**Who needs it**
- A university laboratory that studies how people with a below-knee amputation walk when their own muscles steer the ankle.
- It needs a powered ankle-foot prosthesis, with its socket, worn without a tether. The first build is for the left leg.
- Its own staff build, adjust and repair it. Volume: 5 a year.

**What it must do**
- Wearer: up to 90 kg, foot size 27.
- Ankle torque: 162 Nm peak, 62 Nm steady.
- Speed: 270°/s unloaded.
- Range: 10° toes up, 20° toes down.
- Follow the muscle signals of shin and calf, and record ankle angle and torque.
- If power or control fails, the ankle must yield slowly, not let go.

**What it must fit**
- The standard prosthetic pyramid joint between ankle and socket: four M6 screws on a 36 mm square, alignment by four M8 set screws.
- The laboratory's 22.2 V packs and chargers. Two hours of use per pack; the wearer changes it without tools.

**Limits**
- Floor to the top of the pyramid: at most 260 mm.
- Width below the socket: at most 170 mm, leads included, to pass the other leg.
- Mass: at most 5 kg with socket and battery, about that of the limb it replaces.
- Indoor use, with sweat and the odd drip.
- ISO 10328 strength tests must be passed before anyone walks on it.

**Cost**
- At most €15,000 per ankle in parts and machining.
- No tooling bought for a single part.

# The design

**What a stride asks of the ankle**

1. *Load case.* I take 1.2 times the weight of a 90 kg wearer: 1.2 × 9.81 × 90 = 1,059 N. At 162 Nm this force acts 162 / 1,059 = 153 mm ahead of the ankle, under the forefoot. Everything from blade to socket must carry that moment.

**Two motors on one line**

2. *Two motors, not one.* Each is a flat 87 × 27 mm outrunner of 85 rpm/V and 0.11 Nm/A. One motor of twice the torque would put about 540 N into a single belt. Two motors share the load over two belts.

3. *End to end across the leg.* One behind the other, they would need 2 × 87 = 174 mm of length. On one axis, 104 mm above the ankle, they fit a frame 118 mm long and 142 mm wide over the caps.

**Getting 39:1 to 46:1 into the shank**

4. *Belts first.* Pinions of 19 teeth drive pulleys of 60 on a common countershaft. At the peak each belt pulls 2.44 Nm / 9.07 mm = 269 N, against about 300 N for a 15 mm belt of 3 mm pitch. That would leave only a tenth in hand, and a belt that snaps can let the ankle go. To hold 1.5 times the load, 404 N, each belt is 21 mm wide and carries 300 × 21 / 15 = 420 N. The supplier cuts this width from a sleeve. A hood 0.8 mm off the belt's back keeps the 1.1 mm teeth from climbing out.

5. *Steel teeth second.* The next stage carries 162 / 2.07 / 0.045 m = 1.74 kN, four times what such a belt holds. So a 12-tooth pinion of module 1.25 drives an 18-tooth segment of a 72-tooth wheel, 19 mm wide. Both are case-hardened 16MnCr5. Contact stress is estimated at 1,240 MPa, still to be tested.

6. *A crank and link last.* A sector of the same radius on the ankle axis would see 162 / 0.045 = 3.6 kN on its teeth. The 19 mm crank and 38 mm link multiply by 2.07 to 2.44 instead, and the link gives a place to measure torque. Its worst force is at full toes down, where the arm is 33.8 mm: 162 / 0.0338 = 4.8 kN. The gauged waist of 5 × 8 mm then sees 120 MPa. The eyes bend and see more, an estimated 500 MPa, so the link is 42CrMo4 at 40 HRC.

7. *Torque against current.* The gearing is lowest near 5° toes down. With 85% efficiency it gives 2 × 0.11 × 3.16 × 6 × 2.07 × 0.85 = 7.3 Nm/A. The peak takes 22.2 A of the motors' 24 A.

**Bearings in a narrow space**

8. The ankle turns on two dry flanged bushes, 15 × 17 × 9 mm. Link pull and foot load add up to (4.8 + 1.06) / 2 = 2.9 kN on each. The link has PEEK bushes at 4,800 / (12 × 12) = 33 MPa, rated for 100. The countershaft bearings take about 1.2 kN each, against a static rating of 2.2 kN.

**When power fails or the range ends**

9. *No holding brake.* Each driver shorts its motor's windings on a fault, so the ankle sinks, damped, to its stop.

10. *Pads, then metal.* Polyurethane pads meet the crank 0.5° beyond the range. Metal lands on the foot bracket meet the frame at 2.5° beyond toes up and 4° beyond toes down, and take a stumble's overload.

**A frame that opens for its belts**

11. A one-piece frame would trap the endless belts. I put a core between two side housings, located by dowels. The countershaft's outer rings slide in their seats, so a side lifts off. Each motor is centred by a flange with a spigot 1.5 mm off centre. Turned 25° either way, it moves that motor 0.6 mm and tensions its belt without an idler.

**Supply and signals**

12. A 2.2 Ah pack slides into a holster behind the shank and latches. It holds 22.2 × 2.2 = 49 Wh, or 24 W over two hours. Two drivers stand on the frame's back, close to the motors. A small computer and a power board share the rear module.

13. Magnetic encoders read the ankle and both motors. Electrodes in the liner feed a signal unit strapped to the socket. The link moves, so its gauge lead is tied at both ends. The electrode leads unplug at the unit's wall.

**From nylon socket to carbon foot**

14. The foot is a bought carbon pair of blades for 90 kg, on two M8 bolts. Pyramid and receiver are bought too.

15. The socket is printed PA12. Screws threaded into the nylon would each pull on it with 162 / (2 × 0.036 m) = 2,250 N at every stride. Four M6 × 75 screws instead run through the neck into a plate inside and clamp it with 4 × 2.5 kN. To tip the joint over the receiver's edge takes 10 kN × 25.5 mm = 255 Nm.

**How the pieces are made**

- *Frame, bracket, socket plate:* milled from 7075-T6. They need anodising against sweat, which the model doesn't call for yet. Five a year pays for no casting tool. Pockets need corner radii that a cutter can reach.
- *Belt pinions and pulleys:* turned, with grooves drilled as round holes and opened at the rim, so no special cutter is needed.
- *Countershaft and crank:* turned, hobbed, hardened and ground. The crank is also milled.
- *Stop pads:* milled from polyurethane sheet.
- *Module mount:* laser-cut 4 mm 5052 sheet, bent once.
- *Covers, cases, socket:* sintered nylon, which needs no supports.

**Assembly and service**

1. Fit bush, motor and pinion to the right housing, then its crank carrier.
2. Insert the countershaft with its first pulley and belt, then crank and link, then the second pulley.
3. Add the core with its pads, the second belt, and the left side. Tension each belt by its flange.
4. Offer up the foot bracket, press in both axle halves and the lever pin.
5. Add encoders, caps, blades, drivers, rear module and pyramid.
6. Build the socket on its receiver, hook it over the pyramid and set three screws. The rear one keeps its setting.
7. Slide in the battery and plug it in.

For a new belt, a housing comes off. The socket's clamp screws are taken up to 3 Nm at each fitting, since nylon settles. In between, a slack joint could rock and break them, so they are also taken up before each day's walking, with the socket unhooked. A test must first show that the clamp keeps 162 / 255 = 64% of its force for a day, or the joint opens.

**Check against the brief**

- *162 Nm peak:* to be tested. At the lowest gearing it takes 22.2 A of the motors' 24 A, if the drive reaches 85% efficiency. The belts hold 420 N against a pull of 269 N, but one that snaps can still let the ankle go. That stays open: before release I must work out how the drivers notice it from the motor encoders, and let the ankle down on the other belt within its 420 N.
- *62 Nm steady:* missed in mid-range. The drivers' steady 8 A gives 58 Nm there. Each needs a heat sink for 10 A, since 62 / 7.3 = 8.5 A leaves nothing for a drive below 85% efficiency.
- *270°/s unloaded:* 290°/s in mid-range, but missed at the ends, with 245°/s. Will that do? A 21-tooth pinion gives 271°/s there, but needs 24.5 A at the peak, over the motors' 24 A.
- *10° up, 20° down:* met; the pads start 0.5° later.
- *90 kg:* to be tested; the bought foot is rated for it, the rest is not yet. *Size 27:* met; the foot is bought in that size.
- *Muscle signals, angle and torque records:* provided; accuracy to be tested.
- *Slow yielding on failure:* to be tested.
- *Pyramid joint:* met, M6 on 36 mm and four M8 set screws.
- *22.2 V, pack changed without tools:* met by the drawn pack, with its latch and XT60 plug. *The laboratory's own packs and chargers:* not shown. I must ask for their sizes and plugs, and fit the holster, now for 106 × 68 × 23 mm, to them. *Two hours:* to be tested; the computer's 6 W leaves 18 W for the drives.
- *Left leg, no tether:* met; the socket leans out to the left, and battery and computer ride on the shank. *Built and repaired by the laboratory's staff:* to be shown on the first build.
- *Height:* met, 233 mm of the 260 mm allowed.
- *Width:* met, 142 mm over the caps, and about 150 mm with the leads' loops, against 170 mm.
- *Mass:* to be weighed. The pieces add up to an estimated 4.5 kg, within the 5 kg but over my own budget of 3.7 kg. That leaves 0.5 kg for the mesh, the boot and the heat sinks.
- *Indoor use:* missed. Covers shed drips, but the boards still need varnish, which isn't in the model yet, and windows and underside stay open for air and access. Grit or a finger can get in. Mesh must close the windows, except the one that the crank swings through. A flexible boot must cover that one and the gap down to the foot; how warm the motors then get is to be tested. I still have to work out how the mesh lets the motors' leads through, and how the boot folds over the ankle's 30° of swing.
- *ISO 10328:* to be tested, above all the socket's neck.
- *€15,000:* not costed. Bought motors, foot and joint, and milled or printed parts without tooling, serve it.
- *No tooling for a single part:* met; the one 25° gear hob cuts both pinion and sector.
- *Heat:* the drivers have no heat sink yet. At 10 A they give off up to (10 / 8)² = 1.6 times the heat of 8 A. Their loss must be measured before the sinks, and the air under the cover, can be worked out. Even with a sink, peak current is for push-off only, and each driver cuts it back gradually once its board passes 80°C.

The model that follows doesn't have the mesh, the boot, the heat sinks, the anodising or the varnish yet. The mesh and the boot must be in before anyone walks on it. The heat sinks, the anodising and the varnish must be in before release.

design.py (build123d, millimetres) builds the pieces and their assembly, and ends with product, the parts list, where each made piece names the folder of its shop programs. Its other words: bodies: what moves as one, the first standing still; joins: how the copies of a body hold; joints: a tree, each at 0 in the pose drawn; loops: pins that close a linkage; couples: gears, screws, belts and cables; cables: drawn only; order: each copy with the way it comes from, and how far; show: about six seconds of the product at work; stands: false if it is held, hung or bolted down; carries: the load of its use; yearly: how many are made in a year; spec: the ratings, loads, sizes and flows of such a product; drives: what moves each axis; tools: tool points with their payload. Part 1 of 4:

FILE: design.py
"""Powered ankle-foot prosthesis: two motors, two belts, a spur stage, a crank and a gauged link pitch a carbon foot."""

import functools
import math

from build123d import *


# In the wearer's frame x is forward, y to the left and z up; the product stands with its toes toward the viewer. Frame pieces
# are drawn as seen from the right: their x is forward, their y is up from the motor axis, their z is the distance from the middle.
HEIGHT = 233
MOTOR_Z = 164
LEAD_IN, EYE_LEAD_IN, SMALL_LEAD_IN = 0.5, 0.4, 0.3
PRESS = 0.02  # pins, dowels, axle and keys over their holes
JOURNAL_FIT, SEAT_PLAY, SLIP = 0.01, 0.01, 0.03  # m5 journals; H7 seats, so that a side lifts off to change its belt; spigots, and f7 pins in their bushes
END_FLOAT, CLAMP_GAP = 0.15, 0.3  # behind each outer ring; and what a shaft is shorter than what its screw clamps
PRINT_PLAY = 0.3
TAP_DRILL = {2: 1.6, 2.5: 2.05, 3: 2.5, 4: 3.3, 5: 4.2, 6: 5, 8: 6.8}
PITCH = {2: 0.4, 2.5: 0.45, 3: 0.5, 4: 0.7, 5: 0.8, 6: 1, 7: 0.5, 8: 1.25}
CLEAR = {2: 2.4, 2.5: 2.9, 3: 3.4, 4: 4.5, 5: 5.5, 6: 6.6, 8: 9}

# Axes, from the motor axis
ANKLE = (-4, -104)
COUNTER = (16, -63.3)  # countershaft, in the middle of the carrier's four screws
TOES_UP, TOES_DOWN = 10, 20
OVERTRAVEL, UP_STOP, DOWN_STOP = 0.5, 2.5, 4  # so far past the range the pads are met, and then the metal lands
PEAK_TORQUE, WEARER_KG = 162, 90

# Belt stage
BELT_PITCH, BELT_TEETH, BELT_IN, BELT_OUT = 3, 85, 10.9, 31.9
BELT_BACK, BELT_LAND = 0.8, 0.38  # outside and inside the pitch line
GROOVE_D, GROOVE_SINK, MOUTH_D, MOUTH_SINK = 2, 0.25, 4.4, 0.4
PINION_TEETH, PULLEY_TEETH = 19, 60
PINION_IN, PINION_NOSE, PINION_FLANGE_D, PINION_FLANGE, PINION_BORE, PINION_PILOT_D, PINION_PILOT = 9.4, 1.5, 34, 2, 8, 12, 1.5
PULLEY_FLANGE_D, PULLEY_FLANGE, PULLEY_OUT, PULLEY_HUB_D, PULLEY_RIM_D = 59.6, 0.8, 32.1, 19, 51
PULLEY_WEB, PULLEY_HUB_OUT, PULLEY_COLLAR_D = 2, 28.7, 13.8
HOOD_R, HOOD_WALL, HOOD_FROM, HOOD_TO, HOOD_HALF, HOOD_WEB = 10.7, 2.4, 30, 175, 31.5, 3  # nearer to the belts' backs than their teeth are high
FLANGE_D, FLANGE_T, SPANNER_HOLES, SPANNER_HOLE_D = 42, 2.5, [(-16, 0), (16, 0)], 4
ECCENTRIC, ECCENTRIC_D, ECCENTRIC_L, SWING, SWING_SLOT = (1.5, 0), 23, 1.8, 25, 3.6  # turned about it, a motor rises or sinks 0.6

# Spur stage, crank and link
MODULE, PRESSURE_ANGLE, GEAR_TEETH, SECTOR_TEETH, SHIFT, BACKLASH = 1.25, 25, 12, 72, 0.6, 0.05
TOPPING = 0.25  # off the pinion's tips, which leaves them 0.5 wide
GEAR_HALF, SECTOR_HALF, SPOKE_HALF, SECTOR_RIM_R, SECTOR_WINDOW_R, SECTOR_FOOT_R, SECTOR_SPOKES, SECTOR_SPARE, EYE_ROOM = 10, 9.5, 4, 39, 37.5, 5, (11.5, 6.5), 5, 1
CRANK = (COUNTER[0] - MODULE * (GEAR_TEETH + SECTOR_TEETH) / 2, COUNTER[1])
SEAT_D, KEY_W, KEY_L, KEY_AT, KEY_IN_SHAFT, KEY_IN_HUB, COUNTER_THREAD, COUNTER_WASHER = 12, 4, 12, 16.3, 2.5, 1.8, 9, (4.3, 12, 1)
THROW, FORK_HALF, CHEEK_OUT, CHEEK_R, NECK_R, NECK_BLEND = 19, 7.7, 14.5, 11.5, 7, 31.5
SHOULDER_D, CRANK_BORE, CRANK_BORE_END, RIM_BLEND = 22.5, 17, 11, 1
LINK, LINK_HALF, EYE_R, WAIST, WAIST_HALF, WAIST_BLEND = 38, 6, 10, 5, 4, 8.5
EYE_BOSS_D, EYE_BLEND, TONGUE_BLEND = 17, 0.5, 3.5
PIN_D, PIN_TIP_D, PIN_BORE, PIN_END = 12, 10, 6, 2.5
CIRCLIP_GROOVE_D, CIRCLIP_GROOVE_W, CIRCLIP_T, CIRCLIP_BACK = 9.6, 1.1, 1, 1.8  # DIN 471, for a 10 shaft
CIRCLIP_LUG, CIRCLIP_LUG_W, CIRCLIP_GAP, CIRCLIP_HOLE = 3.3, 3, 2.4, 1.5
GAUGE = (8, 7, 0.4)

# End stops
STOP_PAD, SECTOR_PAD = (15, 13, 10), (8, 14.5, 15)  # width, thickness toward the crank, and the sheet that each is cut from
PADS_AT = (23, 39)  # how far out the crank's cheeks and the sector's foot meet them
PAD_ROOT, PAD_ROOT_R, PAD_EAR_D, PAD_EAR_OUT = 4, 2.6, 3, 1.2
NOSE_HALF, NOSE_ROOT, NOSE_TOP, NOSE_GAP, KEEPER, KEEPER_THREAD, KEEPER_WASHER = 15, -57.5, -16, 4, (-49.3, -24.4), 9, (4.3, 16, 1.2)

# Cable ties, each round a bar and one thin lead
TIE_W, TIE_T, TIE_HEAD, TIE_BAR, THIN_LEAD = 2.5, 1, (5, 3.6, 4.7), (5, 1.6), 2.5
LINK_TIE, CAP_TIE, COVER_TIE, TONGUE_END = (27.4, -14), (-0.75, -29.5), (12, 22), 5

# Bearings: bore, outside, width
COUNTER_BEARING, CRANK_BEARING = (10, 22, 10), (20, 37, 9)
COUNTER_SHOULDER_D, CRANK_SHOULDER_D, COUNTER_ROOM_D = 19, 33, 22.4  # the carrier's bores behind the outer rings, and round the smaller one's end
LINK_BUSH, ANKLE_BUSH, BUSH_FLANGE_D, BUSH_FLANGE, BUSH_LEAD_IN = (12, 14, 15), (15, 17, 9), 23, 1, 1  # ISO 3547
COUNTERBORE = 6

# Frame
FRONT, BACK, TOP, BOTTOM, BROW_R, SLOPE_X, LEAN = 50, -68, 47, -94, 34, -27, 40
BOSS_FACE, CORE_HALF, SIDE_FACE, LUG_FACE, RIB_FACE, DRUM_FACE = 29.5, 33, 38, 39, 43, 61
DRUM_D, DRUM_BORE, DRUM_EDGE = 92, 89, 1.5
DRUM_SKIN, DRUM_SEAT_D, DRUM_SEAT_T, BASE_ROOM_D = 1.8, 46, 2, 41.6
LUG_R, LUG_SHOULDER, COUNTER_BOSS_R, PULLEY_ROOM_D = 17.5, 26, 17.5, 61
RIB = [(46, -93), (46, -83), (30, -83), (-16, -89), (-16, -93, 0)]
NOTCH, NOTCH_SIZE, NOTCH_R = (-45.5, -5.5), (29, 43), 9
RIB_HOLE = (30, -88)
FRAME_SCREWS = [(31, 38.5), (-29, 40.5), (-64.5, 5), (-64.5, -35), (44.5, -42.5), (41.5, -88)]
DOWELS, DOWEL_D, DOWEL_L, DOWEL_DEPTH = [(38.5, 30), (-63, -25)], 4, 8, 4.5
FRAME_THREAD, FRAME_SCREW_L = 10, 14  # one length of screw serves housings and carriers
PAD_HALF, PAD_TOP, BRIDGE_UNDER, BRIDGE_HOLE_D = 25, 48, 38, 30
FRONT_WALL, BAR_BACK, BACK_WALL, BACK_END, ROOM_R, WEB_END = 3, 44.5, 7, -49, 4.5, 17.5
WINDOW_Z, WINDOW_W, WINDOW_H, WINDOW_BAR, WINDOW_R, WINDOW_DEPTH = -10, 49, 62, 10, 2.5, 9
FRONT_HOLES, FRONT_HOLE_D = [(s * 7.5, -66) for s in (-1, 1)], 4
BACK_WINDOW, BACK_WINDOW_Z, CRANK_ROOM_W, CRANK_ROOM_Z, SLOPE_WINDOW, SLOPE_WINDOW_AT = (34, 19), -2.5, 35, -40, (32, 20), 27
DISC_D, DISC_HOLE, DISC_FACE, SPIGOT_D, CARRIER_SKIN = 60, 21, 47, 42, 2
ARM_END, ARM_H, ARM_NECK, ARM_SQUARE, ARM_SINK = 31, 32, 22, 20, 3.4
DISC_SLOT, DISC_SLOT_R, DISC_SLOT_ANGLE = (13, 4.6), 25.2, 29
CAP_D, CAP_H, CAP_WALL, CAP_SCREW_R, CAP_SEAT = 46, 5.4, 1.2, 18, 2.8
ANKLE_CAP_R, ANKLE_CAP_HALF, ANKLE_CAP_TOP, ANKLE_CAP_SCREW = 16.5, 24, 10, (5, 19)

# Motor
MOTOR_D, MOTOR_H, STATOR_D, STATOR_SLOTS, BASE_D, BASE_PCD, BELL_PCD, MOTOR_PILOT_D, MOTOR_SHAFT_D = 87, 27, 80, 36, 40, 32, 25, 18, 15
MOTOR_FACE, SEAT_FACE = DRUM_FACE, DRUM_FACE + DRUM_SEAT_T
FLANGE_FACE = SEAT_FACE + FLANGE_T
MAGNET_D, MAGNET_H, MAGNET_SINK, MAGNET_SEAT_D = 6, 4, 1.5, 6.1  # magnetised across

# Foot bracket: its x runs along the blade's seat, from the ankle axis
SEAT_SLOPE, SEAT_DROP, LEVER_PIN = 16, 25, (-39, -12.5)
BRACKET_FRONT, BRACKET_HALF, CHEEK_HALF, BRACKET_FLOOR, HUB_R, CRADLE_R, HORN_R = 31, 37, 28.4, 2, 12, 19, 27
BRACKET_ROOM, BRACKET_ROOM_SIZE, RIM_ROOM, RIM_ROOM_SIZE = (20, 0), (12, 40), (-2, 0), (52, 20.2)
SEAT_POCKET, SEAT_POCKET_SIZE, SEAT_POCKET_DEPTH = (-4, 16.2), (32, 9.2), 14
AXLE_HALF, AXLE_D, AXLE_WAIST_D, AXLE_TAPER, AXLE_SINK, AXLE_SINK_D, AXLE_THREAD = 37, 12, 10, 1.3, 5.5, 9, 12
BLADE_BOLT_X, BOLT_Y, BLADE_WASHER = -27, 15, 2

# Blades: the upper face as runs of (length, turn), with the thickness at the end of each
BLADE_T, BLADE_START, BLADE_SPLIT, SPLIT_FROM = 7, -50, 2, 34
MAIN_RUNS = [(84, 0, 7), (56, 11, 7), (22, 0, 7), (79, 33, 4)]
MAIN_PLAN = [(25, 27), (65, 30), (110, 33), (148, 30), (169, 22)]
HEEL_RUNS = [(22, 0, 7), (58, -2, 6.5), (48, 21.5, 6), (22, 0, 5.5), (30, -27.5, 4)]
HEEL_PLAN = [(60, 29), (10, 26), (-40, 27), (-66, 24), (-77, 15)]
HEEL_PAD = (20, 40, 5)

# Pyramid joint: the standard four-hole prosthetic adapter, M6 on a 36 mm square, four M8 set screws at 15 degrees
ADAPTER_SQUARE, ADAPTER_PLATE, ADAPTER_T, DOME_R, DOME_BASE_R = 36, 50, 5, 24, 18
PYRAMID_W, PYRAMID_H, PYRAMID_ANGLE, SET_SCREW_DROP, PYRAMID_SLIDE = 18, 10, 15, 4.5, 8.5
COLLAR_D, COLLAR_Z, COLLAR_ROOM, SOCKET_Z = 37, 219, 23, 241

# Socket: rows of (height along its own axis, radius), the calf's with an offset forward between the two
SOCKET_ROOT, SOCKET_AXIS = (-3, 3.5, 290), (0.17, 0.10, 1)
BOWL = [(20, 42.5), (30, 46.5), (40, 49.5), (62, 52.5)]
NECK = [(6, 36), BOWL[0]]
CUP = [(27, 16), (29.5, 27), (34, 37), (44, 45.5), (62, 49.5)]  # the bowl's inside: its wall thickens toward the neck
CALF = [(136, 0, 52.5), (172, 0, 56), (208, -2, 59), (244, -13, 63), (280, -34, 67), (316, -61, 70), (352, -92, 73), (388, -124, 75)]
BRIM = [(-140, 228), (-75, 232), (-48, 266), (-20, 282), (10, 268), (40, 252), (90, 246)]
BLOCK = [(241, 0, 0, 57, 11), (258, 0, 0, 57, 13), (276, -1, 1, 59, 18)]  # under the neck: z, x, y, width, corner
SOCKET_WALL, LINER_T, SLEEVE_T, STRAP_T, STRETCH = 3, 2, 3, 1.5, 0.2
PLATE_D, PLATE_W, PLATE_T, PLATE_R, PLATE_EDGE, PLATE_HOLE, PLATE_Z = 62, 47, 8, 8, 1, 22, 303.5
TIE_SCREW_L, TIP_ROOM, WELL_DEPTH, NECK_BORE, NECK_BORE_END = 75, 3, 30, 32, 273
LOCK_D, LOCK_H, LOCK_TOP, LOCK_PIN_D, BUTTON_D, BUTTON_OUT = 30, 16, NECK[0][0], 7, 7, 42
BUTTON_BOSS_D, BUTTON_BOSS_OUT = 20, 37
BAND_AT, BAND_W, BAND_TILT, TOP_BAND_AT, TOP_BAND_W, TOP_BAND_TILT = 192, 52, -9, 322, 28, -20
STRAPS_AT, STRAP_W = (65, 89), 21
ELECTRODE_W, ELECTRODE_T, ELECTRODE_L, REFERENCE_L, ELECTRODE_TO = 18, 0.1, 64, 18, 134
SHIN_ANGLE, CALF_ANGLE, REFERENCE_ANGLE, TAIL_ANGLE = 35, 170, -90, 90  # round the limb, from its front
COUPLER, COUPLER_AT, COUPLER_LEAN = (66, 9, 4), (0, -60.5, 187), 5  # of the reference electrode's lead

# Muscle-signal unit
EMG_AT, EMG_SIZE, EMG_LID, EMG_WALL, EMG_R = 97, (90, 46, 13), 2.2, 1.6, 7
EMG_BOARD, EMG_HOLES, EMG_BOARD_X, EMG_BOARD_Z, EMG_LAMP = (66, 38), (28, 15), -8, 5, (3, 15)
JACK_Y, JACK_Z, JACK_D, JACK_FLATS, JACK_FLANGE_D, JACK_IN, JACK_OUT, JACK_NUT = 7.5, 6.3, 7, 6.3, 9, 10, 2.5, (9, 2)  # push-pull sockets of size 00
LEAD_PLUG, LEAD_NOSE = (6.4, 18, 6), (4.4, 8)  # diameter, length and bend relief; and what enters the socket
SHELF_L, SHELF_W, USB_LEAD = 7, 14, 3  # a tie pinches the USB lead's jacket onto it
LEAD_TAPE, LEAD_TAPE_AT, LEAD_TAPE_WAY, ELECTRODE_LEAD = (10, 1.2), (20, 70, 194), (0.55, 0.3, 1), 3

# Rear module: its x runs up along it, its z from its front face to its lid
MODULE_AT, MODULE_GAP = 20, 12  # down the frame's slope, which leaves room for a key at the rear alignment screw, and off it
CASE_L, CASE_W, CASE_D, CASE_WALL, CASE_R, CASE_EDGE, LID_H = 118, 80, 32.5, 1.6, 12, 7, 27.5
CASE_FLOOR, PARTITION, LUG_H, LID_SINK = 2.4, 2.5, 5.5, 0.5  # the last keeps the screws' heads off the battery
LID_SCREWS = [(x, s * y) for x, y in ((5.5, 27), (105, 34.5)) for s in (-1, 1)]
MOUNT_T, MOUNT_R, MOUNT_W, MOUNT_UP, MOUNT_FOOT, MOUNT_BOSS = 4, 4, 48, 61, 33, 4.5
MOUNT_SCREWS, MOUNT_FOOT_SCREWS = [(x, y) for x in (24, 56) for y in (-17, 17)], [(z, y) for z in (13, 26) for y in (-16, 16)]
MOUNT_WINDOW = (1, 53, 22)  # from, to and width
BATTERY, BATTERY_X, BATTERY_PAD = (106, 68, 23), 7, (14, 36, 8)
MOUTH_X, LATCH_W, LATCH_L, LATCH_BARB, LATCH_SLIT, GRIP_D = 111, 20, 18, 0.8, 1, 20
COMPUTER, COMPUTER_AT, COMPUTER_HOLES, FAN, FAN_D, SINK_H = (83, 58, 16), (72.5, 0, 19), (38, 25.5), (4, 3), 32, 14
USB, USB_AT, USB_PLUG = (12, 4.5, 9), (15, 6), (14, 14, 8)  # type A
POWER_BOARD, POWER_AT, POWER_HOLES = (60, 75), (70, 0, 22), [(x, y) for x in (-26.5, 26.5) for y in (-34, 34)]
SWITCH_AT, SWITCH_CUT = (19.5, 17.5), (12.9, 19.2)
ANTENNA_AT, ANTENNA_L, ANTENNA_LEAN, ANTENNA_HOLE, ANTENNA_NUT = (102, 12), 108, 7, 6.5, 2
BUS_HOLE, USB_HOLE, LEAD_HOLE_D, GROMMET = (33.5, 26.5), (21, 13), 8, (6, 11, 1.2)
VENT, VENT_PITCH, VENTS, VENT_Z = (3.5, 18), 6, 7, 17
COWL_FROM, COWL_TO, COWL_W, COWL_H, COWL_R, DRIP_LIP, DRAIN_D = 63, 96, 44, 10, 5, 1.2, 4

# Drivers and sensor boards
PCB, THIN_PCB = 1.6, 1
DRIVER, DRIVER_HOLE, DRIVER_Z, LOW_STANDOFF, HIGH_STANDOFF, STANDOFF_STUD = 49, 21.5, -23, 6, 10, 5
COVER, COVER_WALL, COVER_EAVE, PLUG_PLAY, LEAD_SLIT = 57, 1.6, 3, 0.7, (11, 15)
APRON_R, APRON_T, APRON_HALF, APRON_FROM, APRON_TO, APRON_RIB = 33.2, 2, 23, 160, 206, 14  # about the crank's axis
# Connectors: width, depth and height of the socket, and how far its plug stands out
CONNECTORS = {"XT60": (15.6, 12, 8.2, 9), "XT30": (10.2, 9, 5.2, 9), "MR30": (12.4, 10, 5.2, 9), "SH6": (8, 4.3, 2.9, 2.5), "SH5": (7, 4.3, 2.9, 2.5), "SH4": (6, 4.3, 2.9, 2.5), "PH4": (12, 7.6, 5.2, 3)}
LEGS = {"XT60": (16.35, (-3.6, 3.6), 2.7), "XT30": (13.1, (-2.5, 2.5), 1.9), "MR30": (14.2, (-3.5, 0, 3.5), 1.9)}  # behind the mouth, aside, and their holes
# Ports: kind, the middle of the mouth on its board, and the way that it faces
DRIVER_PORTS = {"phases": ("MR30", DRIVER / 2, 0, 0), "sensor A": ("SH6", DRIVER / 2 - 1, 13.2, 0), "sensor B": ("SH6", DRIVER / 2 - 1, -13.2, 0),
                "supply": ("XT30", -DRIVER / 2, 0, 180), "gauge": ("SH5", 1 - DRIVER / 2, 12.5, 180), "bus": ("SH4", 1 - DRIVER / 2, -12.5, 180)}
POWER_PORTS = {"battery": ("XT60", 12, -POWER_BOARD[1] / 2, 270), "left drive": ("XT30", -12, -POWER_BOARD[1] / 2, 270), "right drive": ("XT30", -12, POWER_BOARD[1] / 2, 90),
               "5 V out": ("PH4", 25, 20, 0), "switch": ("SH4", -29, -24, 180)}
COMPUTER_PORTS = {"5 V in": ("PH4", 35, -2, 90), "left CAN": ("SH4", -37.5, -12, 270), "right CAN": ("SH4", -37.5, 12, 90)}
EMG_PORTS = {"shin": ("SH6", EMG_BOARD[0] / 2 - 1, JACK_Y, 0), "calf": ("SH6", EMG_BOARD[0] / 2 - 1, -JACK_Y, 0), "usb": ("SH4", 1 - EMG_BOARD[0] / 2, 0, 180)}
ENCODER_PORT, ANKLE_PORT = ("SH6", -2, 0, 180), ("SH6", -2, -2, 270)


def polar(r, degrees, about=(0, 0)):
    return (about[0] + r * math.cos(math.radians(degrees)), about[1] + r * math.sin(math.radians(degrees)))


def bearing_of(a, b):
    return math.degrees(math.atan2(b[1] - a[1], b[0] - a[0]))


def crossing(a, alpha, b, beta):
    """Where the line through a, at the angle alpha, meets the one through b."""
    return polar(math.dist(a, b) * math.sin(math.radians(beta - bearing_of(a, b))) / math.sin(math.radians(beta - alpha)), alpha, a)


def square_of(side, about=(0, 0)):
    return [(about[0] + i * side / 2, about[1] + j * side / 2) for i in (-1, 1) for j in (-1, 1)]


def ring_of(d, start=45, count=4):
    return [polar(d / 2, start + k * 360 / count) for k in range(count)]


def lever_pin(ankle=0):
    """The link's lower pin, with the toes so many degrees down."""
    return polar(math.hypot(*LEVER_PIN), bearing_of((0, 0), LEVER_PIN) - SEAT_SLOPE - ankle, ANKLE)


def crank_angle(ankle=0):
    span = math.dist(CRANK, lever_pin(ankle))
    return bearing_of(CRANK, lever_pin(ankle)) % 360 - math.degrees(math.acos((span ** 2 + THROW ** 2 - LINK ** 2) / (2 * span * THROW)))


def pitch_radius(teeth):
    return teeth * BELT_PITCH / (2 * math.pi)


CRANK_PIN = polar(THROW, crank_angle(), CRANK)
COUNTER_ANGLE = 180 + (180 - crank_angle() * SECTOR_TEETH) / GEAR_TEETH
TOOTH = 360 / SECTOR_TEETH
SECTOR_FIRST = math.floor((360 - crank_angle(-TOES_UP - UP_STOP) - SECTOR_SPARE) / TOOTH + 1)
SECTOR_LAST = math.ceil((360 - crank_angle(TOES_DOWN + DOWN_STOP) + SECTOR_SPARE) / TOOTH - 1)
SECTOR_EDGES = ((SECTOR_FIRST - 0.5) * TOOTH, (SECTOR_LAST + 0.5) * TOOTH)
SLOPE_END = TOP - (SLOPE_X - BACK) * math.tan(math.radians(LEAN))
DOME_Z = MOTOR_Z + PAD_TOP + ADAPTER_T - math.sqrt(DOME_R ** 2 - DOME_BASE_R ** 2)
SLEEVE_R = BOWL[-1][1] + SLEEVE_T
ARM_SCREWS = square_of(ARM_SQUARE, COUNTER)
ANKLE_CAP_SCREWS = [(ANKLE_CAP_SCREW[0], s * ANKLE_CAP_SCREW[1]) for s in (-1, 1)]
LUG_SCREWS = [(ANKLE[0] + y, ANKLE[1] + x) for x, y in ANKLE_CAP_SCREWS]
CAP_SCREWS = [(0, s * CAP_SCREW_R) for s in (-1, 1)]
CARRIER_SCREWS = [(x - CRANK[0], y - CRANK[1]) for x, y in ARM_SCREWS]
SLOPE_SCREWS = [(MODULE_AT + z, y) for z, y in MOUNT_FOOT_SCREWS]
BLADE_BOLTS = [(BLADE_BOLT_X, s * BOLT_Y) for s in (-1, 1)]
UP = (Align.CENTER, Align.CENTER, Align.MIN)
FRONT_FACE = Plane((FRONT, 0, 0), x_dir=(0, 0, -1), z_dir=(1, 0, 0))
TOP_FACE = Plane((0, PAD_TOP, 0), x_dir=(1, 0, 0), z_dir=(0, 1, 0))
BACK_FACE = Plane((BACK, DRIVER_Z, 0), x_dir=(0, 0, 1), z_dir=(-1, 0, 0))
SOLE = Plane.XZ.offset(SEAT_DROP)  # under the foot bracket
SLOPE = Plane((SLOPE_X, TOP, 0), x_dir=(*polar(1, 180 + LEAN), 0), z_dir=(*polar(1, 90 + LEAN), 0))  # on the core's sloping back


# Features that many pieces share
def rods(points, d, z0, z1, mode=Mode.ADD):
    with Locations(*[(x, y, min(z0, z1)) for x, y in points]):
        Cylinder(d / 2, abs(z1 - z0), align=UP, mode=mode)


def holes(points, d, z0, z1):
    rods(points, d, z0, z1, Mode.SUBTRACT)


def block(x0, x1, y0, y1, z0, z1, mode=Mode.ADD):
    with Locations(((x0 + x1) / 2, (y0 + y1) / 2, (z0 + z1) / 2)):
        Box(abs(x1 - x0), abs(y1 - y0), abs(z1 - z0), mode=mode)


def sinks(points, d, z, way, size=LEAD_IN):
    """A 90 degree lead-in or countersink round holes of diameter d, in the face at z that looks that way (1 or -1)."""
    with Locations(*[(x, y, z - way * size / 2) for x, y in points]):
        Cone(*(d / 2, d / 2 + size)[::way], size, mode=Mode.SUBTRACT)


def countersunk(points, m, z0, z1):
    """Holes for ISO 10642 screws whose heads lie flush in the face at z1."""
    holes(points, CLEAR[m], z0, z1)
    sinks(points, CLEAR[m], z1, 1 if z1 > z0 else -1, (2.24 * m - CLEAR[m]) / 2)


def tapped(points, m, z, depth):
    """Blind threads from the face at z; depth is signed. The drill goes three pitches on."""
    holes(points, m, z, z + depth)
    holes(points, TAP_DRILL[m], z, z + depth + math.copysign(3 * PITCH[m], depth))


def raised(sketch, z0, z1, mode=Mode.ADD):
    extrude(sketch.moved(Pos(0, 0, z0)), amount=z1 - z0, dir=(0, 0, 1), mode=mode)


def section(points):
    """A turned outline, from points of (radius, z)."""
    with BuildSketch(Plane.XZ) as outline:
        with BuildLine():
            Polyline(*points, close=True)
        make_face()
    return outline.sketch


def rounded(points, radius):
    """A polygon with round corners; a third number in a point is that corner's own radius."""
    with BuildSketch() as outline:
        with BuildLine():
            Polyline(*[p[:2] for p in points], close=True)
        make_face()
        for p in points:
            if r := p[2] if len(p) > 2 else radius:
                fillet(outline.vertices().sort_by_distance((*p[:2], 0))[0], r)
    return outline.sketch if outline.sketch.faces()[0].normal_at().Z > 0 else Sketch([-outline.sketch.faces()[0]])


def plate(length, width, radius, at=(0, 0)):
    with BuildSketch() as outline:
        with Locations(at):
            RectangleRounded(length, width, radius)
    return outline.sketch


def lobe(a, ra, b, rb):
    """Two circles and their tangents."""
    way, spread = bearing_of(a, b), math.degrees(math.acos((ra - rb) / math.dist(a, b)))
    with BuildSketch() as outline:
        with BuildLine():
            Line(polar(ra, way - spread, a), polar(rb, way - spread, b))
            ThreePointArc(polar(rb, way - spread, b), polar(rb, way, b), polar(rb, way + spread, b))
            Line(polar(rb, way + spread, b), polar(ra, way + spread, a))
            ThreePointArc(polar(ra, way + spread, a), polar(ra, way + 180, a), polar(ra, way - spread, a))
        make_face()
    return outline.sketch


# Frame
def frame_corners():
    return [(FRONT, BOTTOM, 4), (FRONT, TOP, BROW_R), (SLOPE_X, TOP, 10), (BACK, SLOPE_END, 10)]


def lug_outline():
    ax, ay = ANKLE
    with BuildSketch() as lug:
        add(plate(2 * LUG_SHOULDER, 11, 1, (ax, ay + 5.5)))
        with Locations(ANKLE):
            Circle(LUG_R)
        fillet([v for v in lug.vertices() if abs(abs(v.X - ax) - LUG_R) < 0.01 and abs(v.Y - ay) < 0.01], 1.5)
    return lug.sketch


def swing_slots():
    """The paths of a motor's four screws about the eccentric."""
    with BuildSketch() as slots:
        for screw in ring_of(BASE_PCD):
            SlotArc(CenterArc(ECCENTRIC, math.dist(ECCENTRIC, screw), bearing_of(ECCENTRIC, screw) - SWING, 2 * SWING), SWING_SLOT)
    return slots.sketch


@functools.cache
def make_right_housing():
    seat = COUNTER_BEARING[1] + SEAT_PLAY
    with BuildPart() as housing:
        raised(rounded([*frame_corners(), (BACK, BOTTOM, 30)], 0), CORE_HALF, SIDE_FACE)
        rods([(0, 0)], DRUM_D, SIDE_FACE, DRUM_FACE)
        fillet(housing.edges().group_by(Axis.Z)[-1], DRUM_EDGE)
        rods([(0, 0)], DRUM_SEAT_D, DRUM_FACE, SEAT_FACE)  # the motor's seat, under its cap
        raised(lug_outline(), BOSS_FACE, SIDE_FACE)
        holes([COUNTER], PULLEY_ROOM_D, BOSS_FACE, CORE_HALF)
        raised(lug_outline() & plate(60, 40, 1, (ANKLE[0], BOTTOM + 1 - 20)), SIDE_FACE, LUG_FACE)
        block(ANKLE[0], ANKLE[0] + LUG_SHOULDER, BOTTOM, BOTTOM + 1, SIDE_FACE, LUG_FACE)
        rods([COUNTER], 2 * COUNTER_BOSS_R, BOSS_FACE, CORE_HALF)
        raised(rounded(RIB, 1.5), SIDE_FACE, RIB_FACE)
        holes([(0, 0)], DRUM_BORE, CORE_HALF, DRUM_FACE - DRUM_SKIN)
        holes([(0, 0)], BASE_ROOM_D, CORE_HALF, MOTOR_FACE)
        raised(plate(*NOTCH_SIZE, NOTCH_R, NOTCH), CORE_HALF, DRUM_FACE, Mode.SUBTRACT)  # lets the motor's leads out and air in
        holes([ECCENTRIC], ECCENTRIC_D, MOTOR_FACE, SEAT_FACE)
        sinks([ECCENTRIC], ECCENTRIC_D, SEAT_FACE, 1, SMALL_LEAD_IN)
        raised(swing_slots(), MOTOR_FACE, SEAT_FACE, Mode.SUBTRACT)
        holes([CRANK], SPIGOT_D, CORE_HALF, SIDE_FACE)
        sinks([CRANK], SPIGOT_D, SIDE_FACE, 1)
        holes([COUNTER], seat, BOSS_FACE, SIDE_FACE)
        sinks([COUNTER], seat, BOSS_FACE, -1)
        holes([ANKLE], ANKLE_BUSH[1], BOSS_FACE, LUG_FACE)
        sinks([ANKLE], ANKLE_BUSH[1], BOSS_FACE, -1, BUSH_LEAD_IN)
        holes([RIB_HOLE], 3, CORE_HALF, RIB_FACE)
        holes(ARM_SCREWS, 3, BOSS_FACE, SIDE_FACE)
        holes(LUG_SCREWS, 2, BOSS_FACE, LUG_FACE)
        holes(FRAME_SCREWS, CLEAR[3], CORE_HALF, RIB_FACE)
        holes(FRAME_SCREWS[-1:], COUNTERBORE, SIDE_FACE, RIB_FACE)
        holes(DOWELS, DOWEL_D + SLIP, CORE_HALF, SIDE_FACE)
        sinks(DOWELS, DOWEL_D + SLIP, CORE_HALF, -1, SMALL_LEAD_IN)
    return housing.part


def make_left_housing():
    with BuildPart() as housing:
        add(mirror(make_right_housing(), Plane.XZ, mode=Mode.PRIVATE))
    return housing.part


def make_motor_flange():
    """It centres a motor, and the motor's screws clamp the drum's seat between the two. With them eased, a pin spanner turns it about its eccentric spigot,
    and so tensions that motor's belt alone; the encoder rides on it"""
    pilot = MOTOR_PILOT_D + SLIP
    with BuildPart() as flange:
        rods([(0, 0)], FLANGE_D, 0, FLANGE_T)
        rods([ECCENTRIC], ECCENTRIC_D - SLIP, -ECCENTRIC_L, 0)
        chamfer(flange.edges().group_by(Axis.Z)[0], SMALL_LEAD_IN)
        holes([(0, 0)], pilot, -ECCENTRIC_L, FLANGE_T)
        sinks([(0, 0)], pilot, -ECCENTRIC_L, -1, SMALL_LEAD_IN)
        countersunk(ring_of(BASE_PCD), 3, 0, FLANGE_T)
        holes(SPANNER_HOLES, SPANNER_HOLE_D, 0, FLANGE_T)
        holes(CAP_SCREWS, 2, 0, FLANGE_T)
    return flange.part


def window_outline():
    """The split oval of the front wall: x across, y up."""
    with BuildSketch() as window:
        for s in (-1, 1):
            x0, x1, low, high = s * WINDOW_BAR / 2, s * WINDOW_W / 2, WINDOW_Z - WINDOW_H / 2, WINDOW_Z + WINDOW_H / 2
            add(rounded([(x0, low, WINDOW_R), (x1, low + 7, 22), (x1, high - 7, 22), (x0, high, WINDOW_R)], 0))
    return window.sketch


def slope_window():
    return plate(*SLOPE_WINDOW, 6, (SLOPE_WINDOW_AT, 0))


def back_windows():
    """The upper one passes air; the lower one is open downward, and the crank swings through it."""
    with BuildSketch() as windows:
        add(plate(*BACK_WINDOW, 6, (0, BACK_WINDOW_Z - DRIVER_Z)))
        add(plate(CRANK_ROOM_W, 20, ROOM_R, (0, CRANK_ROOM_Z - 10 - DRIVER_Z)))
    return windows.sketch


def pad_seats():
    """The middle of each groove's floor, and the way that it faces: toes down the crank's cheeks meet the stop pads, toes up the sector's foot meets the sector pads."""
    down, up = crank_angle(TOES_DOWN + OVERTRAVEL), crank_angle(-TOES_UP - OVERTRAVEL) + SECTOR_EDGES[1]
    return {STOP_PAD: (polar(CHEEK_R + STOP_PAD[1], down - 90, polar(PADS_AT[0], down, CRANK)), down + 90), SECTOR_PAD: (polar(SECTOR_PAD[1], up + 90, polar(PADS_AT[1], up, CRANK)), up - 90)}


def pad_place(pad):
    at, facing = pad_seats()[pad]
    return Pos(*at) * Rot(0, 0, facing - 90)


def pad_ears(pad):
    return [(s * (pad[0] / 2 + PAD_EAR_OUT - PAD_EAR_D / 2), PAD_EAR_D / 2) for s in (-1, 1)]


def pad_outline(pad):
    """A pad and its groove, whose floor is y = 0. The two ears lock it in."""
    half, thickness = pad[0] / 2, pad[1]
    with BuildSketch() as outline:
        add(rounded([(-half, 0, PAD_ROOT_R), (half, 0, PAD_ROOT_R), (half, thickness), (-half, thickness)], 1))
        with Locations(*pad_ears(pad)):
            Circle(PAD_EAR_D / 2)
    return outline.sketch


def nose_outline():
    (low, down), (high, up) = pad_seats().values()
    inner_back = BACK + BACK_WALL
    wall, top, step = ((inner_back, 0), 90), ((inner_back, NOSE_TOP), 0), (high, up)
    under, front, brow = (polar(PAD_ROOT, down, low), down + 90), (polar(SECTOR_PAD[1] - NOSE_GAP, up, high), up + 90), (polar(PAD_ROOT, up, high), up + 90)
    return rounded([(BACK, CRANK_ROOM_Z), (inner_back, CRANK_ROOM_Z), (*crossing(*under, *wall), ROOM_R), (*crossing(*under, *front), 1), crossing(*front, *step), crossing(*step, *brow),
                    (*crossing(*brow, *top), 1), (*top[0], ROOM_R), (inner_back, 0), (BACK, 0)], 0)


def hood_outline():
    """It holds each belt's loop open while a pinion is pushed in, and then keeps the teeth from climbing out."""
    with BuildSketch() as hood:
        SlotArc(CenterArc((0, 0), HOOD_R + HOOD_WALL / 2, HOOD_FROM, HOOD_TO - HOOD_FROM), HOOD_WALL)
        with Locations((0, HOOD_R + 1)):
            Rectangle(HOOD_WEB, BRIDGE_UNDER - HOOD_R, align=(Align.CENTER, Align.MIN))
        with Locations((0, BRIDGE_UNDER)):
            Rectangle(20, 2, align=(Align.CENTER, Align.MIN))
        fillet([v for v in hood.vertices() if abs(abs(v.X) - HOOD_WEB / 2) < 0.01], ROOM_R)
    return hood.sketch


def make_core():
    inner_front, inner_back = FRONT - FRONT_WALL, BACK + BACK_WALL
    knee = SLOPE.from_local_coords((0, 0, -BACK_WALL))
    slope_at = lambda x: knee.Y + (x - knee.X) * math.tan(math.radians(LEAN))
    bridge_end = knee.X + (BRIDGE_UNDER - knee.Y) / math.tan(math.radians(LEAN))
    with BuildSketch() as arch:
        add(rounded([*frame_corners(), (BACK, BACK_END, 2), (inner_back, BACK_END, 2), (inner_back, slope_at(inner_back), ROOM_R), (bridge_end, BRIDGE_UNDER, ROOM_R), (24, BRIDGE_UNDER, ROOM_R), (35, 25, 3),
                     (BAR_BACK, 21, ROOM_R), (BAR_BACK, -37, ROOM_R), (41.3, -40, 2), (41.3, -45, 2), (inner_front, -55, ROOM_R), (inner_front, -76, ROOM_R), (33, -90, 3), (33, BOTTOM, 1)], 0))
        add(rounded([(PAD_HALF, PAD_TOP), (-PAD_HALF, PAD_TOP), (-PAD_HALF - 5, PAD_TOP - 5), (PAD_HALF + 5, PAD_TOP - 5)], 0))  # the pyramid's seat
        fillet([arch.vertices().sort_by_distance((x, y, 0))[0] for x, y in ((PAD_HALF + 3.3, PAD_TOP - 3.3), (-PAD_HALF - 1.5, PAD_TOP - 1.5))], ROOM_R)
    with BuildPart() as core:
        raised(nose_outline(), -CORE_HALF, CORE_HALF)  # carries the stop pads
        for s in (-1, 1):
            block(NOSE_ROOT, 0, BOTTOM, 0, s * NOSE_HALF, s * CORE_HALF, Mode.SUBTRACT)
            for pad in pad_seats():
                raised(pad_place(pad) * pad_outline(pad), s * NOSE_HALF, s * (NOSE_HALF - pad[2]), Mode.SUBTRACT)
            tapped([KEEPER], 4, s * NOSE_HALF, -s * KEEPER_THREAD)
        raised(arch.sketch, -CORE_HALF, CORE_HALF)
        raised(hood_outline(), -HOOD_HALF, HOOD_HALF)
        for s in (-1, 1):
            tapped(FRAME_SCREWS, 3, s * CORE_HALF, -s * FRAME_THREAD)
            holes(DOWELS, DOWEL_D - PRESS, s * CORE_HALF, s * (CORE_HALF - DOWEL_DEPTH))
            holes(DOWELS, DOWEL_D - 0.2, s * CORE_HALF, s * (CORE_HALF - DOWEL_DEPTH - 1))
            sinks(DOWELS, DOWEL_D, s * CORE_HALF, s, SMALL_LEAD_IN)
        extrude(FRONT_FACE * window_outline(), amount=-WINDOW_DEPTH, mode=Mode.SUBTRACT)
        with Locations(FRONT_FACE):
            holes(FRONT_HOLES, FRONT_HOLE_D, 0, -FRONT_WALL - 1)
        with Locations(TOP_FACE):
            holes(square_of(ADAPTER_SQUARE), 6, 0, BRIDGE_UNDER - PAD_TOP - 1)
            holes([(0, 0)], BRIDGE_HOLE_D, 0, WEB_END - PAD_TOP)
        with Locations(BACK_FACE):
            holes(square_of(2 * DRIVER_HOLE), 2.5, 0, -BACK_WALL - 1)
        extrude(BACK_FACE * back_windows(), amount=-BACK_WALL - 1, mode=Mode.SUBTRACT)
        with Locations(SLOPE):
            holes(SLOPE_SCREWS, 4, 0, -BACK_WALL - 2)
        extrude(SLOPE * slope_window(), amount=-BACK_WALL - 3, mode=Mode.SUBTRACT)
    return core.part


def disc_slots():
    with BuildSketch() as slots:
        for angle in (-DISC_SLOT_ANGLE, DISC_SLOT_ANGLE):
            with Locations(polar(DISC_SLOT_R, angle)):
                SlotOverall(*DISC_SLOT, rotation=angle + 90)
    return slots.sketch


@functools.cache
def make_right_carrier():
    """Holds a crank bearing, and is the shoulder of a countershaft bearing; it is centred in the housing by its spigot. Drawn about the crank's axis."""
    here = lambda p: (p[0] - CRANK[0], p[1] - CRANK[1])
    end, (_, outside, width) = ARM_END - CRANK[0], CRANK_BEARING
    with BuildSketch() as outline:
        Circle(DISC_D / 2)
        add(rounded([(20, -ARM_NECK / 2, 0), (33, -ARM_NECK / 2, 3), (37, -ARM_H / 2), (end, -ARM_H / 2), (end, ARM_H / 2), (37, ARM_H / 2), (33, ARM_NECK / 2, 3), (20, ARM_NECK / 2, 0)], 3))
        with Locations(here((0, 0))):
            Circle(DRUM_D / 2 + 1, mode=Mode.SUBTRACT)
        fillet([v for v in outline.vertices() if abs(abs(v.Y) - ARM_NECK / 2) < 0.01 and v.X < 29], 2.2)
    with BuildPart() as carrier:
        raised(outline.sketch, SIDE_FACE, DISC_FACE)
        rods([(0, 0)], SPIGOT_D - SLIP, CORE_HALF, SIDE_FACE)
        chamfer(carrier.edges().group_by(Axis.Z)[0], LEAD_IN)
        with BuildSketch() as pocket:
            SlotArc(CenterArc((0, 0), (DISC_D / 2 - CARRIER_SKIN + SPIGOT_D / 2) / 2 + 0.25, 95, 280), DISC_D / 2 - CARRIER_SKIN - SPIGOT_D / 2 - 0.5)
            with Locations(here(COUNTER)):
                SlotOverall(ARM_H - 2 * CARRIER_SKIN, 10, rotation=90)
                SlotOverall(ARM_H - 6, 10)
                Circle(COUNTER_SHOULDER_D / 2)
        extrude(pocket.sketch.moved(Pos(0, 0, SIDE_FACE)), amount=DISC_FACE - SIDE_FACE - CARRIER_SKIN, dir=(0, 0, 1), mode=Mode.SUBTRACT)
        holes([here(COUNTER)], COUNTER_ROOM_D, SIDE_FACE, BOSS_FACE + COUNTER_BEARING[2] + END_FLOAT)
        holes([(0, 0)], outside + SEAT_PLAY, CORE_HALF, CORE_HALF + width + END_FLOAT)
        holes([(0, 0)], CRANK_SHOULDER_D, CORE_HALF, DISC_FACE - CARRIER_SKIN)
        holes([(0, 0)], DISC_HOLE, CORE_HALF, DISC_FACE)
        sinks([(0, 0)], outside + SEAT_PLAY, CORE_HALF, -1)
        sinks([(0, 0)], DISC_HOLE, DISC_FACE, 1)
        raised(disc_slots(), SIDE_FACE, DISC_FACE, Mode.SUBTRACT)
        holes(CARRIER_SCREWS, CLEAR[3], SIDE_FACE, DISC_FACE)
        holes(CARRIER_SCREWS, COUNTERBORE, DISC_FACE - ARM_SINK, DISC_FACE)
    return carrier.part


def make_left_carrier():
    with BuildPart() as carrier:
        add(mirror(make_right_carrier(), Plane.XZ, mode=Mode.PRIVATE))
    return carrier.part


def hollow_cap(outline, screws, board, notch=None):
    """The features of a printed cap on z = 0, whose bosses clamp a board of that thickness; its lead leaves by the notch."""
    raised(outline, 0, CAP_H)
    raised(offset(outline, -CAP_WALL, mode=Mode.PRIVATE), 0, CAP_H - 1, Mode.SUBTRACT)
    rods(screws, 6.6, board, CAP_H)
    holes(screws, CLEAR[2], 0, CAP_H)
    holes(screws, 4.4, CAP_SEAT, CAP_H)
    if notch:
        block(*notch, 0, CAP_H - 1, Mode.SUBTRACT)


def make_motor_cap():
    with BuildSketch() as outline:
        Circle(CAP_D / 2)
    with BuildPart() as cap:
        hollow_cap(outline.sketch, CAP_SCREWS, THIN_PCB, (-CAP_D / 2, -CAP_D / 2 + 3, -2, 2))
        fillet(cap.faces().sort_by(Axis.Z)[-1].outer_wire().edges(), 0.8)
        rods([(0, 0)], CAP_D, PRINT_PLAY - FLANGE_T, 0)  # a skirt round the flange
        holes([(0, 0)], CAP_D - 2 * CAP_WALL, -FLANGE_T, 0)
    return cap.part


def ankle_cap_outline():
    """Its x is up."""
    return rounded([(ANKLE_CAP_TOP, -ANKLE_CAP_HALF), (ANKLE_CAP_TOP, ANKLE_CAP_HALF), (1, ANKLE_CAP_HALF), (-ANKLE_CAP_R, 11, 13), (-ANKLE_CAP_R, -11, 13), (1, -ANKLE_CAP_HALF)], 3)


def tongue_outline(tie, root):
    """A bar that runs down from root, past its cable tie, to a nib that keeps the tie on."""
    (x, y), t = tie, TIE_BAR[1]
    return rounded([(x, root), (x, y - TONGUE_END), (x + t + 1, y - TONGUE_END), (x + t + 1, y - TONGUE_END + 1), (x + t, y - TIE_W / 2 - 0.3), (x + t, root)], 0)


def make_encoder_cap():
    with BuildPart() as cap:
        hollow_cap(ankle_cap_outline(), ANKLE_CAP_SCREWS, THIN_PCB, (-4, CAP_TIE[0], -ANKLE_CAP_HALF, -18))
        fillet(cap.faces().sort_by(Axis.Z)[-1].outer_wire().edges(), 0.8)
        raised(tongue_outline(CAP_TIE, 2 - ANKLE_CAP_HALF), (CAP_H - TIE_BAR[0]) / 2, (CAP_H + TIE_BAR[0]) / 2)
    return cap.part


def make_ankle_cap():
    with BuildPart() as cap:
        hollow_cap(ankle_cap_outline(), ANKLE_CAP_SCREWS, 0)
        fillet(cap.faces().sort_by(Axis.Z)[-1].outer_wire().edges(), 0.8)
    return cap.part


# Motor: z runs from the base's mounting face to the bell's
def make_motor_base():
    with BuildPart() as base:
        revolve(section([(MOTOR_SHAFT_D / 2, -1), (MOTOR_PILOT_D / 2, -1), (MOTOR_PILOT_D / 2, 0), (BASE_D / 2, 0), (BASE_D / 2, 6), (28, 8), (28, 12), (13, 12), (13, 20), (MOTOR_SHAFT_D / 2, 20)]), Axis.Z)
        holes(ring_of(BASE_PCD), 3, 0, 7)
    return base.part


def make_motor_windings():
    with BuildPart() as windings:
        rods([(0, 0)], 60, 8, 18)
        with PolarLocations(STATOR_D / 2 - 5.5, STATOR_SLOTS):
            block(-5, 4, -2.3, 2.3, 4, 21)  # coil
            block(4, 5.4, -2.9, 2.9, 8, 18)  # pole shoe
        holes([(0, 0)], 56, 0, MOTOR_H)
    return windings.part


def make_motor_bell():
    with BuildPart() as bell:
        revolve(section([(0, 0), (MOTOR_SHAFT_D / 2 - 0.02, 0), (MOTOR_SHAFT_D / 2 - 0.02, 20.2), (15, 20.2), (15, 24.5), (STATOR_D / 2 + 0.4, 22.5), (STATOR_D / 2 + 0.4, 7), (MOTOR_D / 2, 7),
                         (MOTOR_D / 2, 24.5), (17, MOTOR_H), (0, MOTOR_H)]), Axis.Z)
        holes(ring_of(58, 0, 8), 17, 21, MOTOR_H)
        holes(ring_of(BELL_PCD), 3, 20, MOTOR_H)
        holes([(0, 0)], PINION_PILOT_D, MOTOR_H - 2, MOTOR_H)
        holes([(0, 0)], MAGNET_SEAT_D, 0, MAGNET_SINK)
    return bell.part


# Belt stage
def grooves(teeth):
    return ring_of(2 * (pitch_radius(teeth) - BELT_LAND - GROOVE_SINK), 0, teeth)


def belt_teeth(teeth, z0, z1):
    """Grooves for the round-tooth 3 mm belt, with eased mouths."""
    holes(grooves(teeth), GROOVE_D, z0, z1)
    holes(ring_of(2 * (pitch_radius(teeth) - BELT_LAND - MOUTH_SINK) + MOUTH_D, 0, teeth), MOUTH_D, z0, z1)


def pinion_pilot():
    face, pilot = MOTOR_FACE - MOTOR_H, (PINION_PILOT_D - SLIP) / 2
    return [(pilot - SMALL_LEAD_IN, face + PINION_PILOT), (pilot, face + PINION_PILOT - SMALL_LEAD_IN), (pilot, face)]


def make_motor_pinion():
    face = MOTOR_FACE - MOTOR_H
    tip, flange = pitch_radius(PINION_TEETH) - BELT_LAND, face - PINION_FLANGE
    with BuildPart() as pinion:
        revolve(section([(PINION_BORE / 2, PINION_IN), (tip - PINION_NOSE, PINION_IN), (tip, PINION_IN + PINION_NOSE), (tip, flange), (PINION_FLANGE_D / 2, flange), (PINION_FLANGE_D / 2, face),
                         *pinion_pilot()[::-1], (PINION_BORE / 2, face + PINION_PILOT)]), Axis.Z)
        belt_teeth(PINION_TEETH, PINION_IN, flange)
        countersunk(ring_of(BELL_PCD), 3, face, flange)
    return pinion.part

def make_pulley():
    """Its closed web and its flange screen the belt from the gear's grease."""
    tip, flange, bore, hub, web = pitch_radius(PULLEY_TEETH) - BELT_LAND, GEAR_HALF + PULLEY_FLANGE, SEAT_D / 2, PULLEY_HUB_D / 2, GEAR_HALF + PULLEY_WEB
    with BuildPart() as pulley:
        revolve(section([(bore + LEAD_IN, GEAR_HALF), (PULLEY_FLANGE_D / 2, GEAR_HALF), (PULLEY_FLANGE_D / 2, flange), (tip, flange), (tip, PULLEY_OUT), (PULLEY_RIM_D / 2, PULLEY_OUT), (PULLEY_RIM_D / 2, web),
                         (hub, web), (hub, PULLEY_HUB_OUT), (PULLEY_COLLAR_D / 2, PULLEY_HUB_OUT), (PULLEY_COLLAR_D / 2, BOSS_FACE), (bore, BOSS_FACE), (bore, GEAR_HALF + LEAD_IN)]), Axis.Z)
        belt_teeth(PULLEY_TEETH, flange, PULLEY_OUT)
        block(0, bore + KEY_IN_HUB, -KEY_W / 2, KEY_W / 2, GEAR_HALF, BOSS_FACE, Mode.SUBTRACT)  # DIN 6885 keyway
    return pulley.part


@functools.cache
def belt_path():
    """The pitch line, anticlockwise, for the pinion and then the pulley: centre, radius, the angle where the belt meets it, the angle of wrap, and the length of the straight run that follows."""
    wheels = [((0, 0), pitch_radius(PINION_TEETH)), (COUNTER, pitch_radius(PULLEY_TEETH))]
    leaves = [bearing_of(a, b) - 90 - math.degrees(math.asin((rb - ra) / math.dist(a, b))) for (a, ra), (b, rb) in zip(wheels, wheels[1:] + wheels[:1])]
    parts = []
    for k, (centre, r) in enumerate(wheels):
        wrap = (leaves[k] - leaves[k - 1]) % 360
        onward, onward_r = wheels[k - 1]
        parts.append((centre, r, leaves[k - 1], wrap, math.dist(polar(r, leaves[k], centre), polar(onward_r, leaves[k], onward))))
    return parts


def on_belt(s, out=0):
    """The point that lies s along the pitch line from where it meets the pinion, and so far outside it."""
    s %= belt_length()
    for centre, r, start, wrap, run in belt_path():
        arc = r * math.radians(wrap)
        if s <= arc + run + 1e-9:
            angle = start + wrap * min(s / arc, 1)
            return polar(max(s - arc, 0), angle + 90, polar(r + out, angle, centre))
        s -= arc + run


def belt_length():
    return sum(r * math.radians(wrap) + run for _, r, _, wrap, run in belt_path())


def first_tooth():
    """How far along the belt a tooth lies in the pulley's groove."""
    (_, r1, _, wrap, run), (_, r2, start, _, _) = belt_path()
    return (r1 * math.radians(wrap) + run + r2 * math.radians(COUNTER_ANGLE - start)) % BELT_PITCH


ROTOR_ANGLE = belt_path()[0][2] + math.degrees(first_tooth() / pitch_radius(PINION_TEETH))


def make_belt():
    step, half, depth = belt_length() / BELT_TEETH, 0.92, BELT_LAND + 1.12
    with BuildPart() as belt:
        with BuildSketch():
            with BuildLine():
                for centre, r, start, wrap, run in belt_path():
                    arc = ThreePointArc(*[polar(r + BELT_BACK, start + wrap * t, centre) for t in (0, 0.5, 1)])
                    PolarLine(arc @ 1, run, start + wrap + 90)
            make_face()
            with BuildLine():
                for k in range(BELT_TEETH):
                    s = first_tooth() + k * step
                    ThreePointArc(on_belt(s - half, -BELT_LAND), on_belt(s, -depth), on_belt(s + half, -BELT_LAND))
                    Line(on_belt(s + half, -BELT_LAND), on_belt(s + step - half, -BELT_LAND))
            make_face(mode=Mode.SUBTRACT)
        extrude(amount=BELT_OUT - BELT_IN, dir=(0, 0, 1))
    return belt.part


# Spur stage
def gear_outline(teeth, shift, first=0, last=None, topping=0):
    """Involute teeth, with one on +x; from tooth first to tooth last it is a sector."""
    pitch_r, whole = MODULE * teeth / 2, last is None
    base_r, root_r, tip_r = pitch_r * math.cos(math.radians(PRESSURE_ANGLE)), pitch_r - MODULE * (1.25 - shift), pitch_r + MODULE * (1 + shift) - topping
    involute = lambda r: math.tan(math.acos(min(base_r / r, 1))) - math.acos(min(base_r / r, 1))
    thickness = MODULE * (math.pi / 2 + 2 * shift * math.tan(math.radians(PRESSURE_ANGLE))) - BACKLASH
    half = lambda r: math.degrees(thickness / (2 * pitch_r) + involute(pitch_r) - involute(r))
    radii, step = [root_r + (tip_r - root_r) * k / 6 for k in range(7)], 360 / teeth
    last = teeth - 1 if whole else last
    with BuildSketch() as gear:
        with BuildLine():
            for k in range(first, last + 1):
                at = k * step
                Line(polar(root_r, at - step / 2), polar(root_r, at - half(root_r)))
                Spline(*[polar(r, at - half(r)) for r in radii])
                ThreePointArc(polar(tip_r, at - half(tip_r)), polar(tip_r, at), polar(tip_r, at + half(tip_r)))
                Spline(*[polar(r, at + half(r)) for r in radii[::-1]])
                Line(polar(root_r, at + half(root_r)), polar(root_r, at + step / 2))
            if not whole:
                Polyline(polar(root_r, (last + 0.5) * step), (0, 0), polar(root_r, (first - 0.5) * step))
        make_face()
    return gear.sketch


def counter_outline():
    """One end of the countershaft, from its tip to the gear. Pulley and inner ring slide on, and a screw clamps them against the gear."""
    bore, _, width = COUNTER_BEARING
    journal, seat, step, end = (bore - JOURNAL_FIT) / 2, (SEAT_D - 0.02) / 2, BOSS_FACE - CLAMP_GAP, BOSS_FACE + width - CLAMP_GAP
    return [(journal - LEAD_IN, end), (journal, end - LEAD_IN), (journal, step), (seat - SMALL_LEAD_IN, step), (seat, step - SMALL_LEAD_IN), (seat, GEAR_HALF)]


def both_ends(outline):
    """The section of a shaft whose ends are alike."""
    end = outline[0][1]
    return section([(0, end), *outline, *[(r, -z) for r, z in outline[::-1]], (0, -end)])


def keyways():
    """DIN 6885."""
    with BuildSketch() as slots:
        with Locations((0, KEY_AT), (0, -KEY_AT)):
            SlotOverall(KEY_L, KEY_W - PRESS, rotation=90)
    return slots.sketch


def make_countershaft():
    end = counter_outline()[0][1]
    with BuildPart() as shaft:
        raised(gear_outline(GEAR_TEETH, SHIFT, topping=TOPPING), -GEAR_HALF, GEAR_HALF)
        revolve(both_ends(counter_outline()), Axis.Z)
        for s in (-1, 1):
            tapped([(0, 0)], 4, s * end, -s * COUNTER_THREAD)
        extrude(Plane.YZ.offset(SEAT_D / 2 - KEY_IN_SHAFT) * keyways(), amount=KEY_W, mode=Mode.SUBTRACT)
    return shaft.part


def sector_window():
    (low, high), (lower, upper) = SECTOR_EDGES, SECTOR_SPOKES
    start, end = low + math.degrees(math.asin(lower / SECTOR_WINDOW_R)), high - math.degrees(math.asin(upper / SECTOR_WINDOW_R))
    with BuildSketch() as window:
        with BuildLine():
            rim = ThreePointArc(*[polar(SECTOR_WINDOW_R, a) for a in (start, (start + end) / 2, end)])
            Polyline(rim @ 1, crossing(polar(lower, low + 90), low, polar(upper, high - 90), high), rim @ 0)
        make_face()
        fillet(window.vertices(), ROOM_R)
    return window.sketch


def crank_outline():
    """One journal of the crank, from its tip to the cheek."""
    bore, _, width = CRANK_BEARING
    journal, end = (bore + JOURNAL_FIT) / 2, CORE_HALF + width
    return [(journal - LEAD_IN, end), (journal, end - LEAD_IN), (journal, CORE_HALF), (SHOULDER_D / 2, CORE_HALF), (SHOULDER_D / 2, CHEEK_OUT)]


def pin_holes(at, half):
    """The features of a fork for a stepped pin that comes from the left."""
    for s, d in ((-1, PIN_D), (1, PIN_TIP_D)):
        holes([at], d, 0, s * half)
        sinks([at], d, s * half, s, SMALL_LEAD_IN)


def spoke_room():
    """Where the sector is thinned: all within its rim, but for the foot."""
    with BuildSketch() as spokes:
        Circle(SECTOR_RIM_R)
        with Locations(polar(SECTOR_RIM_R, SECTOR_EDGES[1])):
            Circle(SECTOR_FOOT_R, mode=Mode.SUBTRACT)
        fillet([v for v in spokes.vertices() if v.X < 0 and abs(math.hypot(v.X, v.Y) - SECTOR_RIM_R) < 0.01], ROOM_R)
    return spokes.sketch


def make_crank():
    """Sector, cheeks and journals in one; its pin lies on +x. The cheeks' lower edge meets the stop pads, and the foot at the wide rim's end the sector pads."""
    end, eye = crank_outline()[0][1], lever_pin(TOES_DOWN + DOWN_STOP)
    with BuildSketch() as web:
        add(gear_outline(SECTOR_TEETH, -SHIFT, SECTOR_FIRST, SECTOR_LAST))
        Circle(NECK_R)
        fillet([web.vertices().sort_by_distance((*polar(NECK_R, edge), 0))[0] for edge in SECTOR_EDGES], NECK_BLEND)
        add(sector_window(), mode=Mode.SUBTRACT)
        with Locations(polar(math.dist(CRANK, eye), bearing_of(CRANK, eye) - crank_angle(TOES_DOWN + DOWN_STOP))):  # room for the link's lower eye, toes down
            Circle(EYE_R + EYE_ROOM, mode=Mode.SUBTRACT)
    with BuildPart() as relief:
        extrude(spoke_room(), amount=SECTOR_HALF, both=True)
        fillet(relief.edges().filter_by(Plane.XY), RIM_BLEND)
    with BuildSketch() as cheek:
        with Locations((THROW / 2, 0)):
            SlotCenterToCenter(THROW, 2 * CHEEK_R)
        add(rounded([(THROW, 0), (THROW, -CHEEK_R), (THROW + CHEEK_R, -CHEEK_R, 2), (THROW + CHEEK_R, 0)], 0))
    with BuildPart() as crank:
        raised(web.sketch, -SECTOR_HALF, SECTOR_HALF)
        for s in (-1, 1):
            add(Pos(0, 0, s * (SPOKE_HALF + SECTOR_HALF)) * relief.part, mode=Mode.SUBTRACT)
        raised(web.sketch & cheek.sketch, -FORK_HALF, FORK_HALF)
        for s in (-1, 1):
            raised(cheek.sketch, s * FORK_HALF, s * CHEEK_OUT)
            revolve(section([(r, s * z) for r, z in [(0, end), *crank_outline(), (0, CHEEK_OUT)]]), Axis.Z)
            holes([(0, 0)], CRANK_BORE, s * CRANK_BORE_END, s * end)
            sinks([(0, 0)], CRANK_BORE, s * end, s, SMALL_LEAD_IN)
        pin_holes((THROW, 0), CHEEK_OUT)
    return crank.part
